Owners of a personal blender need a blade base: the screw-on unit that closes the blending cup and carries its blades. The user fills the cup, screws the base on by hand, turns both over and sets them in the motor unit. After a run of up to a minute, the cup is turned upright and opened, and the base is washed by hand without tools. Contents are fruit, seeds, ice and acid juice.

The base is sold with the blender and as a spare. It is a middle-priced product: cost counts in every piece, but leaks and noise bring returns. Cup and motor unit exist already and can't change.

| Subject | Target or limit |
|---|---|
| Yearly volume | 100,000 |
| Cup neck | single right-hand thread, 105 mm over the crests at mid-length, pitch 4 mm, narrowing 1° a side toward the rim; flat rim centred on 100 mm diameter; 22 mm of free neck |
| Motor well | 113 mm across, 30 mm deep; the base stands on its floor |
| Motor driver | six teeth at 60°, between 20 and 38 mm diameter, from 3 to 11 mm above the well's floor; drives anticlockwise, looking into the base from the motor side |
| Height, blades included | 55 mm at most |
| Mass | 250 g at most |
| Speed | 20,000 rpm |
| Torque | 0.2 N m running; 1 N m at a jam, without slip |
| Duty and life | 1 minute on, 5 off; 30 hours of running |
| Cup pressure | 20 kPa without a leak, closed with 5 N m at most |
| Cutting circle | 55 mm or more |
| Gap from blades to base | 3 mm or more, so that seeds pass |
| Shaft end play | 0.3 mm at most |
| Food contact | EU 1935/2004 |

**Design reasoning**

In use this base is the bottom of a full cup, with a shaft at 20,000 rpm passing through it. Two loads size most of it. At a jam, 1 N m stopped at one wing tip, about 31 mm out, is 32 N sideways. The cup's 20 kPa over the 100 mm rim circle is 0.02 × π × 50² = 157 N, trying to push the base off.

**Four millimetres between neck and well**

The neck is 105 mm over its thread and the well is 113, so play and wall must share 4 mm a side. I bore the band to 53 mm radius at the mouth and taper it 1° like the neck, which leaves 0.33 mm of play at the middle turn. A 3 mm wall brings the band to 112 mm. A 4 mm wall would be 113.5 across where it enters the well, and would stick.

The body is moulded in food-grade polypropylene (PP). Its volume is about 77 cm³: 70 g in PP, but some 210 g in cast aluminium, which with 100 g of other pieces breaks the mass limit.

The thread can be deep, on an unscrewing core, or shallow enough to strip off a plain one. A thread 1.5 mm deep would overlap the neck's by 1.17 mm a side, but needs a geared tool and a slower cycle. I take 1 mm: stripping stretches the band by 1/53, about 2%, and the overlap is 0.67 mm. Three turns share the load, and the loaded flank stands at only 25°, so that little of the thrust spreads the band. The lead angle is 4/(π × 105), or 0.7°, so the thread locks itself.

The rim meets a silicone gasket in a groove behind the thread. A flat gasket would need its whole width squeezed; a narrow ridge at 50 mm radius yields to a hand. I estimate 200 N of thrust and a 15% squeeze from about 4 N m. The gasket is 0.6 mm wider than its groove, so that it stays in when the cup comes off. A notch in the groove's inner wall lets a finger lift it for washing.

**Carrying the shaft in little height**

I set the food floor only 11.5 mm in from the mouth, inside the neck, while the groove goes in to 22.5. The bearings then use depth that the neck needs anyway.

Plain bushes are cheapest. With the running torque at one tip (6.4 N), the bush nearer the blades would carry about 30 N. On 6 × 6 mm that is 0.8 MPa, at 6.3 m/s: about 5 MPa·m/s, where sintered bronze bears about 2. So I buy two stainless 626 ball bearings, greased and sealed. Their centres are 6.5 mm apart and the blade tips reach 24 mm beyond the lower one, so a jam puts 32 × 24/6.5 = 118 N on the upper and 150 N on the lower, modest beside a static rating of about 800 N. Spreading them 8 mm further would ease that, but make the base 60 mm high.

PP creeps, so the outer rings slide in a turned stainless sleeve moulded into the body's tower. A spacer parts the inner rings, and tightening the coupling clamps rings and spacer against the shaft's shoulder without loading the balls.

A rigid cover over the outer rings needs clearance for the scatter in height, which I put at ±0.3 mm; the loosest unit would then have 0.6 mm of end play. Instead the cover is a 0.5 mm stainless plate, pressed with its hub 0.3 mm deeper than it will sit. Three screws pull the flange down and the hub springs onto the upper outer ring. I estimate at most 170 N of preload. On the plastic step under the lower ring, between 17 and 19 mm diameter, that is 3 MPa.

**Keeping juice out of the bearings**

The seal belongs on the food side; placed behind the bearings, it would let them fill with juice. I buy a twin-lip FKM seal, 10 × 16 × 4, and press it in flush with the tower's nose, where rinsing reaches it. The lips see π × 10 mm × 333 rev/s = 10.5 m/s, so the shaft is stainless 420 with a hardened, ground track, and a cone opens the lips at assembly. The screw holes are blind, which leaves the shaft's bore as the only hole in the floor.

**From driver to blades**

Metal teeth would hammer on the driver, as the base can sit about 1 mm off centre in its well. I mould six teeth in hard nitrile rubber (NBR, 90 Shore A). If one tooth took the whole jam, 67 N on about 7 × 8.5 mm is 1.1 MPa. Speed is harder on the rubber: a 0.6 g tooth at 15 mm radius pulls outward with 40 N. A disc on a plain nut would leave that to the rubber alone, so a sintered steel insert puts an arm under each tooth and a prong up into it.

The insert screws onto the shaft with a left-hand M5 thread, which the drive tightens. At a jam the thread's 4.0 mm root sees 16 × 1 N m/(π × 4.0³), about 80 MPa in shear, and about as much tension from the tightening: 1 N m/(0.2 × 5 mm) = 1 kN on 12.6 mm².

Two blades of hardened 420 sit on flats at the other end. One has four wings bent 22° into the cup; the other has two that dip 8° toward the floor and lift what settles. A single bent blade would leave that layer uncut. A nut could work loose in the food, so I roll the shaft's hollow end over a washer.

**Making and joining**

At 100,000 a year, tools pay for themselves: moulds for body, gasket and coupling; press tools for plate, washer and blades; powder pressing for the insert; cold heading for the shaft. Only the sleeve is turned from tube.

The blades and washer are riveted to the shaft first, with the shaft's collar on an anvil. The seal goes into the body from the food side, then the shaft through the seal. From the motor side follow a bearing, the spacer and the second bearing, both bearings pressed on by the inner ring, then the plate and its screws. The coupling is screwed on anticlockwise while the blades are held, and the gasket goes in last.

**Against the brief**

- Neck and well: the band is 112 mm across, and the closed rim uses about 20 mm of neck. The well is met, but a sure hold on the neck is missed: the thread overlap is small. The cup must be measured before the tool is cut, and I would not allow hot liquids, which soften and spread the band. Owners will try hot soup anyway, and a base that lets go scalds: the thread must be 1.5 mm deep after all, for which the neck's grooves must prove deep enough, and tested on a hot, closed cup. Nor can an unscrewing core leave past such a thread while the gasket's groove behind it is 1.4 mm a side wider than the crests. The measured cup must show whether that wall, and the gasket with it, can come in so far round the neck's rim.
- Driver: met; the tooth crests lie 3.7 mm inside the skirt's rim and the disc's face 12 mm.
- Height: met, 52 mm. This includes tips that stand 8 mm out of the mouth; they reach more food, but are exposed when the base lies on a table. Sinking them would give up the depth that the bearings share with the neck, so the instructions must warn of the tips and have the base kept screwed on the cup. A spare comes without a cup, so the hazard stays open: the blender's maker must be asked whether a cap over the mouth goes with each base.
- Mass: met, about 170 g (70 plastic, 85 metal, 18 rubber and seal).
- Speed: to be tested. The rotor isn't balanced; blades 0.05 mm off centre give 22 g × 0.05 = 1.1 g mm, about 5 N. The coupling clears the plate by 1.0 mm, perhaps 0.7 in the loosest unit.
- Noise: not shown, and to be measured in the same runs. If it is too loud, the blades' 0.1 mm of play on the flats must shrink, or the rotor be balanced.
- Torque: met by calculation. The teeth's 1.1 MPa is little for hard NBR. Tension and shear in the thread combine to √(80² + 3 × 80²) = 160 MPa, and the flats press one blade with 1 N m/3.9 mm = 260 N, at a peak of about 120 MPa; even soft 420 yields only near 345.
- Life: to be tested. The seal decides it, and its seat is plain PP. There is no drain behind it, and the space under the plate isn't sealed from the motor side. So the steel sleeve must reach on round the seal, the step behind it needs a drain that ends outside the space under the plate, and the plate a seal.
- Pressure and closing torque: to be tested; a 15% squeeze is the least I would trust.
- Cutting circle: met, 63 and 66 mm.
- Blade gap: met. The wings clear the floor by 5.7 mm, the flat blade's hub passes the tower's nose at 4.7, and the shaft's collar passes the seal at 3.5, so that the worst end play still leaves 3 mm. With the collar 2 mm closer in, the hub would pass at 2.7 and the collar at 1.5, too little for seeds. The gap puts the blades further out from the bearings: a jam loads the lower one with 32 × 30.5/6.5 = 150 N, where the closer collar would give 140.
- End play: to be tested; none at nominal size, an estimated 0.25 mm at worst.
- Food contact: to be tested, by migration tests on the wet pieces.
- Volume: the processes suit it. Cost: not costed; every piece and tool needs a quote before release.

Not yet in the model that follows, and needed before release: the deeper thread, with the wall and gasket behind it brought in; and the shaft seal's steel seat and drain, with the plate's seal.

design.py (build123d, millimetres) builds the pieces and their assembly, and ends with product, the parts list, where each made piece names the folder of its shop programs. Its other words: bodies: what moves as one, the first standing still; joins: how the copies of a body hold; joints: a tree, each at 0 in the pose drawn; flexible: thin and springy; order: each copy with the way it comes from, and how far; show: about six seconds of the product at work; set: formed after fitting; part_of: the larger machine; yearly: how many are made in a year; spec: the ratings, loads, sizes and flows of such a product.

FILE: design.py
"""Screw-on blade base of a personal blender, motor side up. Heights count from the cup mouth."""
from math import cos, radians, sin, tan

from build123d import *


# Body
BAND_R, BAND_TOP, MOUTH_ROUND = 56, 23, 1.2
SKIRT_R, SKIRT_FOOT, SKIRT_WALL, SKIRT_ROOT_R, HEIGHT = 53.8, 24.3, 1.7, 51.4, 44
WALL, DRAFT = 2, 1
LEDGE, CHANNEL_R, FLOOR = 24.5, 44.5, 13.5
RING_R, RING_TOP = 34.2, 27.5
RIBS, GRIP_W, GRIP_TOP, GRIP_ROUND, GRIP_BLEND = 8, 6, 42, 1.3, 0.5
GUSSET_R, GUSSET_TOP, RIB_T = 48.7, 31, 1.2
NOTCH_AT, NOTCH_R = 45, 9.7  # finger notch for lifting the gasket
MOUTH_R = 53  # takes a right-hand cup neck to no public standard: 105 x 4 at its middle turn, tapered like the bore
CUP_PITCH, CUP_TURNS, CUP_START, CUP_RUN_OUT = 4, 3, 4, 30
CUP_CREST, CUP_LOAD_FLANK, CUP_BACK_FLANK = 0.9, 25, 40  # buttress, so that the load hardly spreads the band
CUP_DEPTH = 1  # the most that strips off a core that does not unscrew
TOWER_RIBS, TOWER_RIB_TOP, BOSS_D, PILOT_D = 6, 22.5, 5.2, 2
SEAL_STEP, SEAL_STEP_HOLE, STEP_RELIEF = 1.2, 12, 0.3  # between seal and bearings; the cup's pressure seats the seal on it
GASKET_BEAD = 0.2  # ring on the groove's inner wall, behind which the gasket's lip lies

# Bearing plate and its screws
PLATE_R, PLATE_TOP = 32.7, 26.8
PLATE_T = 0.5
TROUGH_TOP, TROUGH_OUT, TROUGH_IN = 24.3, (27.1, 26.4), (20.6, 19.6)  # radii at the start and end of each slope
HUB_TOP, PLATE_BEND = 26, 1.3
PLATE_HOLE = 16.4  # bears on the outer ring only
PLATE_SPRING = 0.3  # the hub is pressed so much deeper than it sits, and takes up the bearings' end play
SCREWS, SCREW_AT, SCREW_FIRST, SCREW_HEAD_D, SCREW_HEAD_H = 3, 30.3, 60, 4.8, 2.1
SCREW_D, SCREW_L, SCREW_HOLE = 2.5, 8, 2.8

# Coupling and insert; the teeth mate with the motor unit's six-tooth driver
COUPLING_BASE, COUPLING_R, DISC_H, COUPLING_DRAFT = 27, 20.1, 5, 7
TEETH, TOOTH_H, TOOTH_R, TOOTH_SPAN, TOOTH_CURVE = 6, 8.3, 10, 41, 1.8
TOOTH_ROUND, TOOTH_BLEND = 0.7, 0.4
RECESS_D, RECESS_DEPTH = 17.2, 1.2
INSERT_D, INSERT_TOP, INSERT_SINK_D, INSERT_SINK = 14, 31.6, 8, 0.4
INSERT_BOSS_D, INSERT_BOSS_H = 9.5, 0.5  # bears on the inner ring only
INSERT_RELIEF_D, INSERT_RELIEF = 6.2, 1.2  # countersink over the run-out of the shaft's thread, so that the boss seats
ARM_Z, ARM_T, ARM_W, ARM_ROOT_R, ARM_R, ARM_TURN = 27.8, 2.2, 4.5, 8.5, 16, 16  # six buried arms key the rubber
PRONG_R, PRONG_TOP = 13.5, 35  # a prong on each arm holds its tooth in at speed

# Shaft, bearings and seal
THREAD_D, THREAD_PITCH, SHAFT_TOP = 5, 0.8, 32  # ISO 261 M5, left-hand, so that driving tightens it
END_DISH_D, END_DISH = 3.4, 0.2
BEARING_BORE, BEARING_D, BEARING_W, INNER_RING_D = 6, 19, 6, 10.2  # size 626
JOURNAL_D, SEAT_D = BEARING_BORE + 0.004, BEARING_D + 0.01  # k5 and H7: the outer rings slide
SLEEVE_D, SLEEVE_GROOVE_D, SLEEVE_GROOVE_W = 22, 21.2, 2  # knurled, and moulded into the tower
SEAL_BORE, SEAL_D, SEAL_W, SEAL_GRIP = 10, 16, 4, 0.3  # rubber-cased twin-lip seal 10 x 16 x 4
SHOULDER_D, SEAL_LEAD_IN = 8.4, 1.5  # the cone that opens the lips, to ISO 6194-1
SPACER_BORE, SPACER_D, SPACER_T = 6.1, 10, 0.5  # between the inner rings, so that the outer rings stay apart
LEAD_IN, JOURNAL_SHORT = 0.5, 0.5
KEY_D, KEY_AF, KEY_PLAY = 8, 5.5, 0.1  # double-D seat of the blades
RIVET_D, RIVET_H, RIVET_BORE, RIVET_SINK = 9.5, 1, 3.5, 1  # hollow end, rolled over the washer
COLLAR_D, COLLAR_T, RINSE_GAP = 13, 1.2, 3.5  # the collar carries the blades, and rests on the anvil for riveting
WASHER_D, WASHER_T = 14, 0.8

# Blades and gasket
TIP_REACH = 8  # the cross blade stands out of the mouth
BLADE_T, WING_AT, WING_W, TIP_W, HUB_CORNER = 1.5, 11, 13, 9, 2.5
TIP_ROUND, HEEL_ROUND = 1, 5
EDGE_ANGLE, EDGE_LAND, EDGE_FROM, EDGE_RUN_OUT = 25, 0.3, 5.5, 35  # the land keeps the edge from chipping on ice
WINGS, WING_BEND, WING_BEND_R = 4, 22, 2.5
FLAT_WING, FLAT_BEND, FLAT_TURN = 21.5, -8, 45  # the nearly flat wings dip toward the floor
GASKET_T, GASKET_LIP_T, GASKET_LIP_H = 3, 2, 6  # silicone of 30 Shore A
GASKET_STRETCH, GASKET_WEDGE = 0.4, 0.6  # wider than its groove, so that both walls grip it, hot or cold
RIDGE_R, RIDGE_H, RIDGE_ROOT, RIDGE_TIP = 50, 1.2, 1.2, 0.6  # narrow, so that about 4 N m by hand squeezes the gasket by 15%

BODY_TURN, ROTOR_TURN = 41.5, 19

SLOPE, COUPLING_SLOPE = (tan(radians(angle)) for angle in (DRAFT, COUPLING_DRAFT))
GROOVE, GROOVE_R = LEDGE - WALL, CHANNEL_R + WALL
GROOVE_IN, GROOVE_OUT = GROOVE_R + 0.15, MOUTH_R - GROOVE * SLOPE
PLATE_SEAT = PLATE_TOP - PLATE_T
BEARING_TOP = HUB_TOP - PLATE_T
BEARING_SEAT = BEARING_TOP - 2 * BEARING_W - SPACER_T
TOWER_TOP = BEARING_TOP - 0.3
SLEEVE_H = TOWER_TOP - BEARING_SEAT
SEAL_SEAT = BEARING_SEAT - STEP_RELIEF - SEAL_STEP
NOSE = SEAL_SEAT - SEAL_W
SHOULDER = NOSE - RINSE_GAP - COLLAR_T
FLAT_Z = SHOULDER - BLADE_T
CROSS_Z = FLAT_Z - BLADE_T
RIVET_Z = CROSS_Z - WASHER_T
JOURNAL_TOP = BEARING_TOP - JOURNAL_SHORT
THREAD_START = JOURNAL_TOP + THREAD_PITCH
THREAD_BLANK_D = THREAD_D - 0.65 * THREAD_PITCH
INSERT_H = INSERT_TOP - BEARING_TOP
BEND_DROP = WING_BEND_R * (1 - cos(radians(WING_BEND)))
CROSS_WING = (CROSS_Z + TIP_REACH - BEND_DROP) / sin(radians(WING_BEND))
ON_BASE = (Align.CENTER, Align.CENTER, Align.MIN)


def rounded(corners):
    """A face from corners (x, y) or (x, y, radius)."""
    with BuildSketch() as face:
        Polygon(*[c[:2] for c in corners], align=None)
        for x, y, radius in [c for c in corners if len(c) == 3]:
            fillet(face.vertices().sort_by_distance((x, y, 0))[0], radius)
    return face.sketch


def turned(corners):
    """A solid of revolution about z from corners (r, z) or (r, z, radius)."""
    section = rounded(corners)
    with BuildPart() as solid:
        with BuildSketch(Plane.XZ):
            add(section)
        revolve(axis=Axis.Z)
    return solid.part


def ring(bore, outside, height):
    with BuildPart() as part:
        Cylinder(outside / 2, height, align=ON_BASE)
        Cylinder(bore / 2, height, align=ON_BASE, mode=Mode.SUBTRACT)
    return part.part


def double_d(play=0):
    with BuildSketch() as key:
        Circle((KEY_D + play) / 2)
        Rectangle(2 * KEY_D, KEY_AF + play, mode=Mode.INTERSECT)
    return key.sketch


def make_bearing_sleeve():
    """Gives the outer rings a true seat. Its outside is knurled, and drawn plain"""
    r, groove_r, low, high = SLEEVE_D / 2, SLEEVE_GROOVE_D / 2, (SLEEVE_H - SLEEVE_GROOVE_W) / 2, (SLEEVE_H + SLEEVE_GROOVE_W) / 2
    return turned([(SEAT_D / 2, 0), (r, 0), (r, low), (groove_r, low), (groove_r, high), (r, high), (r, SLEEVE_H),
                   (SEAT_D / 2 + 0.3, SLEEVE_H), (SEAT_D / 2, SLEEVE_H - LEAD_IN)])


def body_section():
    seal_r, tower_r, under = SEAL_D / 2, SLEEVE_D / 2 + WALL, FLOOR - WALL
    bead, bead_r = GROOVE - GASKET_LIP_H - 0.3, GROOVE_R + GASKET_BEAD
    return [
        (MOUTH_R, 0, 0.5), (BAND_R, 0, MOUTH_ROUND), (BAND_R - BAND_TOP * SLOPE, BAND_TOP, 0.8),  # band
        (SKIRT_R + (HEIGHT - SKIRT_FOOT) * SLOPE, SKIRT_FOOT, 0.5), (SKIRT_R, HEIGHT, 0.5),  # skirt
        (SKIRT_R - SKIRT_WALL, HEIGHT, 0.4), (SKIRT_ROOT_R, LEDGE, 1),
        (CHANNEL_R, LEDGE, 0.5), (CHANNEL_R - 0.7, FLOOR, 0.5),  # ledge and channel
        (RING_R + 0.3, FLOOR, 0.5), (RING_R, RING_TOP, 0.3),  # ring wall, rebated for the plate
        (PLATE_R + 0.3, RING_TOP), (PLATE_R + 0.25, PLATE_SEAT), (RING_R - WALL, PLATE_SEAT), (RING_R - WALL - 0.2, FLOOR, 0.5),
        (tower_r + 0.2, FLOOR, 0.5), (tower_r, TOWER_TOP),  # bearing tower
        (SEAT_D / 2, TOWER_TOP), (SEAT_D / 2, BEARING_SEAT),
        (PLATE_HOLE / 2 + STEP_RELIEF, BEARING_SEAT), (PLATE_HOLE / 2, BEARING_SEAT - STEP_RELIEF),  # step under the outer ring
        (SEAL_STEP_HOLE / 2 + 0.05, BEARING_SEAT - STEP_RELIEF), (SEAL_STEP_HOLE / 2, SEAL_SEAT),
        (seal_r - 0.03, SEAL_SEAT), (seal_r + 0.03, NOSE + LEAD_IN), (seal_r + 0.3, NOSE),  # seal seat, open to the rinsing water
        (seal_r + WALL + 0.3, NOSE, 1.2), (seal_r + WALL + 0.7, under, 1),
        (GROOVE_R - 0.6, under, 1.5), (GROOVE_R - 0.3, bead - 2), (bead_r, bead - 0.8), (bead_r, bead - 0.5), (GROOVE_R, bead),
        (GROOVE_IN, GROOVE), (GROOVE_OUT, GROOVE, 0.3),  # gasket groove
    ]


def grip_rib():
    """Carries the band's face on up the skirt."""
    foot = BAND_TOP - 1
    with BuildPart() as rib:
        with BuildSketch(Plane.YZ):
            Trapezoid(GRIP_W + 0.3, GRIP_TOP - foot, 90 - DRAFT / 2, align=(Align.CENTER, Align.MIN))
        extrude(amount=-WALL)
        face_edges = rib.faces().sort_by(Axis.X)[-1].edges().sort_by(Axis.Z)[1:]
        fillet(face_edges + rib.edges().filter_by(Axis.X).group_by(Axis.Z)[-1], GRIP_ROUND)
    return Pos(BAND_R - foot * SLOPE - 0.05, 0, foot) * Rot(0, -DRAFT, 0) * rib.part


def thin_rib(r0, r1, z0, z1, nose=0):
    with BuildPart() as rib:
        with BuildSketch(Plane.XY.offset(z0)):
            with Locations(((r0 + r1) / 2, 0)):
                Rectangle(r1 - r0, RIB_T)
        extrude(amount=z1 - z0, taper=0.6)
        if nose:
            fillet(rib.edges().group_by(Axis.Z)[-1].sort_by(Axis.X)[0], nose)
    return rib.part


def cup_thread():
    """A buttress bead that winds up the drafted wall, and runs out into it at both ends."""
    load, back = (CUP_CREST / 2 + (CUP_DEPTH + 0.3) * tan(radians(flank)) for flank in (CUP_LOAD_FLANK, CUP_BACK_FLANK))
    bead = rounded([(0.3, -back), (0.3, load), (-CUP_DEPTH, CUP_CREST / 2), (-CUP_DEPTH, -CUP_CREST / 2)])
    end = 360 * CUP_TURNS
    with BuildPart() as thread:
        for angle in range(0, end + 1, 15):
            z = CUP_START + CUP_PITCH * angle / 360
            sunk = (CUP_DEPTH + 0.1) * max(0, 1 - min(angle, end - angle) / CUP_RUN_OUT) ** 2
            with BuildSketch(Plane.XZ.rotated((0, 0, angle + 20))):
                with Locations((MOUTH_R - z * SLOPE + sunk, z)):
                    add(bead)
        loft()
    return thread.part


def finger_notch(radius, out_to, base):
    with BuildPart() as dome:
        with Locations((NOTCH_AT, 0, FLOOR - WALL - 0.3)):
            Sphere(radius, rotation=(90, 0, 0))
        with Locations((0, 0, base)):
            Cylinder(out_to, HEIGHT, align=ON_BASE, mode=Mode.INTERSECT)
    return dome.part


def body_form():
    """The body without the sleeve's room."""
    pilot_hole = turned([(0, FLOOR + 1), (PILOT_D / 2 - 0.1, FLOOR + 1), (PILOT_D / 2 + 0.03, PLATE_SEAT - LEAD_IN), (SCREW_D / 2, PLATE_SEAT), (0, PLATE_SEAT)])
    inner = SCREW_AT - BOSS_D / 2
    boss_bevel = turned([(inner - 0.3, PLATE_SEAT - 0.9), (inner + 0.7, PLATE_SEAT + 0.1), (inner - 0.3, PLATE_SEAT + 0.1)])  # clears the plate's radius
    with BuildPart() as body:
        add(turned(body_section()), rotation=(0, 0, -180 / RIBS))
        with PolarLocations(0, RIBS):
            add(grip_rib())
        fillet(body.edges(Select.NEW), GRIP_BLEND)
        with PolarLocations(0, RIBS):
            add(thin_rib(GUSSET_R, SKIRT_R - 1, LEDGE - 0.5, GUSSET_TOP, nose=2))
        with PolarLocations(0, TOWER_RIBS):
            add(thin_rib(SLEEVE_D / 2 + 1, RING_R - 1, FLOOR - 0.5, TOWER_RIB_TOP))
        add(thin_rib(RING_R - 1, CHANNEL_R + 1, FLOOR - 0.5, LEDGE - 0.5))  # web over the notch
        add(finger_notch(NOTCH_R + WALL, CHANNEL_R + 1, FLOOR - 0.5))
        add(finger_notch(NOTCH_R, GROOVE_R + 1, NOSE), mode=Mode.SUBTRACT)
        with BuildSketch(Plane.XY.offset(PLATE_SEAT)):
            with PolarLocations(SCREW_AT, SCREWS, SCREW_FIRST):
                Circle(BOSS_D / 2)
                Rectangle(BOSS_D / 2, BOSS_D, align=(Align.MIN, Align.CENTER))
        extrude(amount=FLOOR - 0.5 - PLATE_SEAT, taper=-0.6)
        add(boss_bevel, mode=Mode.SUBTRACT)
        with PolarLocations(SCREW_AT, SCREWS, SCREW_FIRST):
            add(pilot_hole, mode=Mode.SUBTRACT)
        add(cup_thread())
    return body.part


def make_body():
    with BuildPart() as body:
        add(body_form())
        with Locations((0, 0, BEARING_SEAT)):
            add(make_bearing_sleeve(), mode=Mode.SUBTRACT)
            Cylinder(SEAT_D / 2 + 0.4, SLEEVE_H, align=ON_BASE, mode=Mode.SUBTRACT)
    return body.part


def plate_sheet(r0=PLATE_HOLE / 2, r1=PLATE_R):
    """The pressed form, before the screws spring it over the bearings; the underside of the flange is z = 0."""
    flange, trough, hub = (z - PLATE_T / 2 - PLATE_SEAT for z in (PLATE_TOP, TROUGH_TOP, HUB_TOP - PLATE_SPRING))
    with BuildPart() as sheet:
        with BuildSketch(Plane.XZ):
            with BuildLine():
                FilletPolyline((r1, flange), (TROUGH_OUT[0], flange), (TROUGH_OUT[1], trough), (TROUGH_IN[0], trough), (TROUGH_IN[1], hub), (r0, hub), radius=PLATE_BEND)
            trace(line_width=PLATE_T)
        revolve(axis=Axis.Z)
    return sheet.part


def make_bearing_plate():
    with BuildPart() as plate:
        add(plate_sheet())
        with PolarLocations(SCREW_AT, SCREWS, SCREW_FIRST):
            Hole(SCREW_HOLE / 2)
    return plate.part


def insert_plan():
    with BuildSketch() as plan:
        Circle(ARM_ROOT_R)
        with PolarLocations(ARM_R / 2, TEETH):
            Rectangle(ARM_R, ARM_W)
        fillet(plan.vertices(), 0.8)
    return plan.sketch


def make_coupling_insert():
    hub_r, low, high, top = INSERT_D / 2, ARM_Z - BEARING_TOP, ARM_Z + ARM_T - BEARING_TOP, PRONG_TOP - BEARING_TOP
    with BuildPart() as insert:
        add(turned([(THREAD_D / 2, INSERT_RELIEF), (INSERT_RELIEF_D / 2, 0), (INSERT_BOSS_D / 2, 0), (INSERT_BOSS_D / 2 + 0.3, INSERT_BOSS_H), (hub_r, INSERT_BOSS_H),
                    (hub_r, low, 0.5), (ARM_R + 1, low), (ARM_R + 1, top), (PRONG_R, top), (PRONG_R, high, 1), (hub_r, high, 0.5),
                    (hub_r, INSERT_H), (INSERT_SINK_D / 2, INSERT_H), (THREAD_D / 2, INSERT_H - INSERT_SINK)]))
        extrude(insert_plan(), amount=top + 1, both=True, mode=Mode.INTERSECT)
    return insert.part


def tooth():
    """The upright driven face looks clockwise; the curved back falls away anticlockwise, into the disc."""
    with BuildPart() as part:
        for share in (0, 0.18, 0.36, 0.54, 0.72, 0.9, 1.08):
            top = DISC_H + TOOTH_H * (1 - share ** TOOTH_CURVE)
            outside = COUPLING_R - 0.1 - top * COUPLING_SLOPE
            with BuildSketch(Plane.XZ.rotated((0, 0, share * TOOTH_SPAN))):
                add(rounded([(TOOTH_R, 1), (COUPLING_R - 0.2, 1), (outside, top, TOOTH_ROUND + 0.1), (TOOTH_R + top * SLOPE, top, TOOTH_ROUND + 0.1)]))
        loft()
        driven_face = part.faces().sort_by(Axis.Y)[0]
        fillet(driven_face.edges().sort_by(Axis.Z)[1:], TOOTH_ROUND)
    return part.part


def toothed_disc():
    """The coupling's outer form, without the insert's room."""
    with BuildPart() as disc:
        add(turned([(0, 0), (COUPLING_R, 0), (COUPLING_R - DISC_H * COUPLING_SLOPE, DISC_H, 0.5), (RECESS_D / 2, DISC_H, 0.3),
                    (RECESS_D / 2 - 0.2, DISC_H - RECESS_DEPTH), (0, DISC_H - RECESS_DEPTH)]))
        with PolarLocations(0, TEETH):
            add(tooth())
        roots = disc.edges().filter_by_position(Axis.Z, DISC_H - 0.01, DISC_H + 0.01)
        fillet(roots.filter_by(GeomType.CIRCLE, reverse=True), TOOTH_BLEND)
    return disc.part


def make_coupling():
    with BuildPart() as coupling:
        add(toothed_disc())
        with Locations((0, 0, BEARING_TOP - COUPLING_BASE)):
            add(make_coupling_insert(), rotation=(0, 0, ARM_TURN), mode=Mode.SUBTRACT)
        Hole(INSERT_D / 2 - 1)
    return coupling.part


def make_shaft(riveted=True):
    """The blades' shoulder is z = 0. Before riveting, the head's metal is a longer, hollow tail."""
    seat, journal, neck, top = (z - SHOULDER for z in (BEARING_SEAT, JOURNAL_TOP, THREAD_START, SHAFT_TOP))
    land_r, journal_r, neck_r, bore_r, grip = SEAL_BORE / 2, JOURNAL_D / 2, THREAD_BLANK_D / 2, RIVET_BORE / 2, SHOULDER - RIVET_Z
    head = turned([(bore_r, -grip), (RIVET_D / 2, -grip), (RIVET_D / 2 - 0.3, -grip - RIVET_H, 0.9), (bore_r, -grip - RIVET_H, 0.9)])
    with BuildSketch() as tail:
        add(double_d())
        Circle(bore_r, mode=Mode.SUBTRACT)
    with BuildPart() as shaft:
        add(turned([(0, 0), (COLLAR_D / 2, 0, 0.2), (COLLAR_D / 2, COLLAR_T, 0.2), (land_r, COLLAR_T),
                    (land_r, seat - SEAL_LEAD_IN, 1), (SHOULDER_D / 2, seat), (journal_r, seat),
                    (journal_r, journal - LEAD_IN), (journal_r - 0.2, journal), (neck_r, journal), (neck_r, neck),
                    (THREAD_D / 2, neck), (THREAD_D / 2, top - LEAD_IN), (THREAD_D / 2 - LEAD_IN, top),
                    (END_DISH_D / 2, top), (END_DISH_D / 4, top - END_DISH), (0, top - END_DISH)]))
        extrude(double_d(), amount=RIVET_SINK - grip)
        extrude(tail.sketch, amount=-grip - (0 if riveted else head.volume / tail.sketch.area))
        if riveted:
            add(head)
    return shaft.part


def wing_corners(length):
    """Anticlockwise from the trailing root; the cutting edge is on the +y side."""
    return [(0, -WING_W / 2), (length, -TIP_W / 2, HEEL_ROUND), (length, TIP_W / 2, TIP_ROUND), (0, WING_W / 2)]


def cutting_edge(length):
    """From past the tip back to where the bevel runs out, and on off the wing."""
    tip, root = (Vector(x, WING_W / 2 - (WING_W - TIP_W) / 2 * x / length) for x in (length + 2, EDGE_FROM))
    return [tip, root, root + (root - tip).normalized().rotate(Axis.Z, -EDGE_RUN_OUT) * EDGE_FROM]


def wing(length):
    edge = cutting_edge(length)
    with BuildPart() as bevel:
        Box(3 * length, 2 * WING_W, 2 * BLADE_T, align=ON_BASE)
        for start, end in zip(edge, edge[1:]):
            split(bisect_by=Plane(start + (0, 0, EDGE_LAND), z_dir=Vector(0, 0, 1).rotate(Axis((0, 0, 0), end - start), EDGE_ANGLE)))
    with BuildPart() as part:
        extrude(rounded(wing_corners(length)), amount=BLADE_T)
        add(bevel.part, mode=Mode.SUBTRACT)
    return part.part


def bend_axis(bend):
    """A positive bend turns a wing toward the cup, a negative one toward the floor."""
    return Axis((WING_AT, 0, -WING_BEND_R), (0, 1, 0)) if bend > 0 else Axis((WING_AT, 0, BLADE_T + WING_BEND_R), (0, -1, 0))

def bent_wing(length, bend):
    with BuildPart() as arm:
        with BuildSketch(Plane.YZ.offset(WING_AT)):
            Rectangle(WING_W, BLADE_T, align=(Align.CENTER, Align.MIN))
        revolve(axis=bend_axis(bend), revolution_arc=abs(bend))
        add((Pos(WING_AT, 0) * wing(length)).rotate(bend_axis(bend), abs(bend)))
    return arm.part


def make_flat_blade():
    with BuildPart() as blade:
        Box(2 * WING_AT, WING_W, BLADE_T, align=ON_BASE)
        with PolarLocations(0, 2):
            add(bent_wing(FLAT_WING, FLAT_BEND))
        extrude(double_d(KEY_PLAY).rotate(Axis.Z, -FLAT_TURN), amount=BLADE_T, mode=Mode.SUBTRACT)
    return blade.part

def make_cross_blade():
    with BuildPart() as blade:
        with BuildSketch():
            Rectangle(2 * WING_AT, WING_W)
            Rectangle(WING_W, 2 * WING_AT)
            RegularPolygon(WING_W + HUB_CORNER, WINGS)
            Rectangle(2 * WING_AT, 2 * WING_AT, mode=Mode.INTERSECT)
            add(double_d(KEY_PLAY), mode=Mode.SUBTRACT)
        extrude(amount=BLADE_T)
        with PolarLocations(0, WINGS):
            add(bent_wing(CROSS_WING, WING_BEND))
    return blade.part


def make_blade_washer():
    with BuildPart() as washer:
        with BuildSketch():
            Circle(WASHER_D / 2)
            add(double_d(KEY_PLAY), mode=Mode.SUBTRACT)
        extrude(amount=WASHER_T)
    return washer.part


def make_cup_gasket():
    """Its back is z = 0, and the cup's rim meets the ridge. Drawn at its free size; fitted, it is wedged between the groove's walls, behind the thread."""
    bore_r, face = GROOVE_R - GASKET_STRETCH, RIDGE_H - GASKET_T
    lip_r, outside_r = bore_r + GASKET_LIP_T, bore_r + GROOVE_OUT - GROOVE_IN + GASKET_WEDGE
    return turned([(bore_r, 0), (bore_r, -GASKET_LIP_H), (lip_r, -GASKET_LIP_H, 0.6), (lip_r + 0.2, face, 0.5),
                   (RIDGE_R - RIDGE_ROOT / 2, face, 0.3), (RIDGE_R - RIDGE_TIP / 2, -GASKET_T, 0.3),
                   (RIDGE_R + RIDGE_TIP / 2, -GASKET_T, 0.3), (RIDGE_R + RIDGE_ROOT / 2, face, 0.3), (outside_r, face, 0.5), (outside_r, 0)])


def make_shaft_seal():
    """Open side and main lip toward the food; the room between the lips is greased."""
    lip_r, outside_r = (SEAL_BORE - SEAL_GRIP) / 2, (SEAL_D + SEAL_GRIP) / 2
    return turned([(outside_r, 0), (outside_r, SEAL_W), (lip_r + 0.5, SEAL_W), (lip_r, 3.6), (lip_r, 3.3), (lip_r + 0.5, 2.5), (lip_r, 1.4), (lip_r, 0.9),
                   (lip_r + 0.3, 0.4), (lip_r + 0.8, 0.4), (lip_r + 1.1, 2.2, 0.4), (outside_r - 1.1, 2.2, 0.4), (outside_r - 0.8, 0)])


def make_screw():
    r, head_r = SCREW_D / 2, SCREW_HEAD_D / 2
    with BuildPart() as screw:
        add(turned([(0, -SCREW_L), (0.25, -SCREW_L), (r, 2 - SCREW_L), (r, 0), (head_r, 0), (head_r, SCREW_HEAD_H, 1.4), (0, SCREW_HEAD_H)]))
        with BuildSketch(Plane.XY.offset(SCREW_HEAD_H)):
            RegularPolygon(1.4, 4)
        extrude(amount=-1.5, taper=20, mode=Mode.SUBTRACT)
        with BuildSketch(Plane.XZ) as slot:
            Polygon((-1.6, SCREW_HEAD_H), (-0.5, 0.5), (0.5, 0.5), (1.6, SCREW_HEAD_H), align=None)
        for turn in (0, 90):
            extrude(slot.sketch.rotate(Axis.Z, turn), amount=0.4, both=True, mode=Mode.SUBTRACT)
    return screw.part


def fixed(z):
    return Location((0, 0, TIP_REACH + z), (0, 0, BODY_TURN))


def turning(z, turn=0):
    return Location((0, 0, TIP_REACH + z), (0, 0, ROTOR_TURN + turn))


if __name__ == "__main__":
    screw, bearings_at = make_screw(), (BEARING_SEAT, BEARING_TOP - BEARING_W)
    inner_ring, outer_ring = ring(BEARING_BORE, INNER_RING_D, BEARING_W), ring(INNER_RING_D + 0.4, BEARING_D, BEARING_W)
    assembly = Compound(children=[
        fixed(0) * make_body(),  # Body-1
        fixed(BEARING_SEAT) * make_bearing_sleeve(),  # Bearing sleeve-1
        fixed(PLATE_SEAT) * make_bearing_plate(),  # Bearing plate-1
        *[fixed(PLATE_TOP) * place * screw for place in PolarLocations(SCREW_AT, SCREWS, SCREW_FIRST)],  # Screw
        fixed(GROOVE) * make_cup_gasket(),  # Cup gasket-1
        fixed(NOSE) * make_shaft_seal(),  # Shaft seal-1
        *[fixed(z) * outer_ring for z in bearings_at],  # Bearing outer ring
        *[turning(z) * inner_ring for z in bearings_at],  # Bearing inner ring
        turning(SHOULDER) * make_shaft(),  # Shaft-1
        turning(RIVET_Z) * make_blade_washer(),  # Blade washer-1
        turning(FLAT_Z, FLAT_TURN) * make_flat_blade(),  # Flat blade-1
        turning(CROSS_Z) * make_cross_blade(),  # Cross blade-1
        turning(BEARING_SEAT + BEARING_W) * ring(SPACER_BORE, SPACER_D, SPACER_T),  # Spacer-1
        turning(BEARING_TOP, ARM_TURN) * make_coupling_insert(),  # Coupling insert-1
        turning(COUPLING_BASE) * make_coupling(),  # Coupling-1
    ])

UP, DOWN = [0, 0, 1], [0, 0, -1]
product = {
    "name": "Blender blade base",
    "yearly": 100000,
    "part_of": "personal blender",
    "pieces": {
        "Body": {"folder": "body", "material": "PP", "finish": "black plastic"},
        "Bearing sleeve": {"folder": "bearing_sleeve", "material": "stainless steel 304", "finish": "stainless steel"},
        "Bearing plate": {"folder": "bearing_plate", "material": "stainless steel 304", "finish": "stainless steel", "flexible": True},  # a diaphragm spring on the upper outer ring
        "Coupling": {"folder": "coupling", "material": "rubber NBR", "finish": "black rubber"},  # of 90 Shore A
        # The thread between insert and shaft is left-hand, and is listed without its hand
        "Coupling insert": {"folder": "coupling_insert", "material": "sintered steel", "finish": "zinc steel",
                            "threads": [{"male": False, "d": THREAD_D, "pitch": THREAD_PITCH, "from": [0, 0, INSERT_RELIEF], "to": [0, 0, INSERT_H - INSERT_SINK]}]},
        "Shaft": {"folder": "shaft", "material": "stainless steel 420", "finish": "stainless steel", "set": True,
                  "threads": [{"male": True, "d": THREAD_D, "pitch": THREAD_PITCH, "from": [0, 0, THREAD_START - SHOULDER], "to": [0, 0, SHAFT_TOP - SHOULDER]}]},
        "Flat blade": {"folder": "flat_blade", "material": "stainless steel 420", "finish": "stainless steel"},
        "Cross blade": {"folder": "cross_blade", "material": "stainless steel 420", "finish": "stainless steel"},
        "Blade washer": {"folder": "blade_washer", "material": "stainless steel 304", "finish": "stainless steel"},
        "Cup gasket": {"folder": "cup_gasket", "material": "silicone", "finish": "grey rubber"},
        "Screw": {"bought": "TAPPING 2.5x8", "material": "stainless steel 304", "finish": "stainless steel"},
        "Spacer": {"bought": "shim ring 6 x 10 x 0.5", "material": "stainless steel 304", "finish": "stainless steel", "grams": 0.2},
        "Bearing inner ring": {"bought": "BEARING 626", "variant": "2RS, C3, greased", "material": "stainless steel 420"},
        "Bearing outer ring": {"bought": "BEARING 626", "variant": "2RS, C3, greased", "material": "stainless steel 420"},
        "Shaft seal": {"bought": "twin-lip shaft seal 10 x 16 x 4, food-grade FKM", "material": "rubber FKM", "finish": "black rubber", "grams": 1},
    },
    "bodies": {
        "base": ["Body-1"],
        "rotor": ["Shaft-1", "Bearing inner ring-1", "Bearing inner ring-2", "Blade washer-1",
                  "Flat blade-1", "Cross blade-1", "Spacer-1", "Coupling insert-1", "Coupling-1"],
    },
    "joins": [
        ["Shaft seal-1", "Body-1", "press"],
        ["Cup gasket-1", "Body-1", "press"],  # wedged in its groove, and peeled out by a finger for washing
        ["Body-1", "Bearing sleeve-1", "overmould"],
        *[[f"Bearing inner ring-{k}", "Shaft-1", "press"] for k in (1, 2)],
        ["Shaft-1", "Blade washer-1", "stake"],
        ["Coupling-1", "Coupling insert-1", "overmould"],
    ],
    "joints": [{"name": "spin", "type": "hinge", "on": "base", "moves": "rotor", "at": [0, 0, TIP_REACH + BEARING_SEAT + BEARING_W], "axis": UP}],
    "order": [
        {"put": ["Bearing sleeve-1"]},
        {"put": ["Body-1"], "from": DOWN, "travel": 45},  # moulded round the sleeve, not slid on
        {"put": ["Shaft seal-1"], "from": DOWN, "travel": 20},
        {"group": "blade set", "steps": [
            {"put": ["Shaft-1"]},
            *[{"put": [copy], "from": DOWN, "travel": 15} for copy in ("Flat blade-1", "Cross blade-1", "Blade washer-1")]]},
        {"put": ["@blade set"], "from": DOWN, "travel": 40},
        # Each bearing is pressed on by its inner ring, with the rivet head on an anvil, so that no force passes through the balls.
        {"put": ["Bearing outer ring-1", "Bearing inner ring-1"], "from": UP, "travel": 40},
        {"put": ["Spacer-1"], "from": UP, "travel": 30},
        {"put": ["Bearing outer ring-2", "Bearing inner ring-2"], "from": UP, "travel": 30},
        {"put": ["Bearing plate-1"], "from": UP, "travel": 30},
        {"put": [f"Screw-{k + 1}" for k in range(SCREWS)], "from": UP, "travel": 30},
        {"group": "drive", "steps": [{"put": ["Coupling insert-1"]}, {"put": ["Coupling-1"], "from": UP, "travel": 15}]},  # moulded round the insert, not slid on
        {"put": ["@drive"], "from": UP, "travel": 25},  # screwed on anticlockwise while the blades are held
        {"put": ["Cup gasket-1"], "from": DOWN, "travel": 35},
    ],
    "show": [{"move": {"spin": 180}, "seconds": 2}, {"move": {"spin": 2160}, "seconds": 4, "steady": True}],
    "spec": {"size": [2 * BAND_R, 2 * BAND_R, HEIGHT + TIP_REACH],
             "loads": [{"joint": "spin", "newton_metres": 1},  # at a jam; about 0.2 when running
                       {"in": "Body-1", "bar": 0.2}]},  # on the food side, with the cup screwed in
}
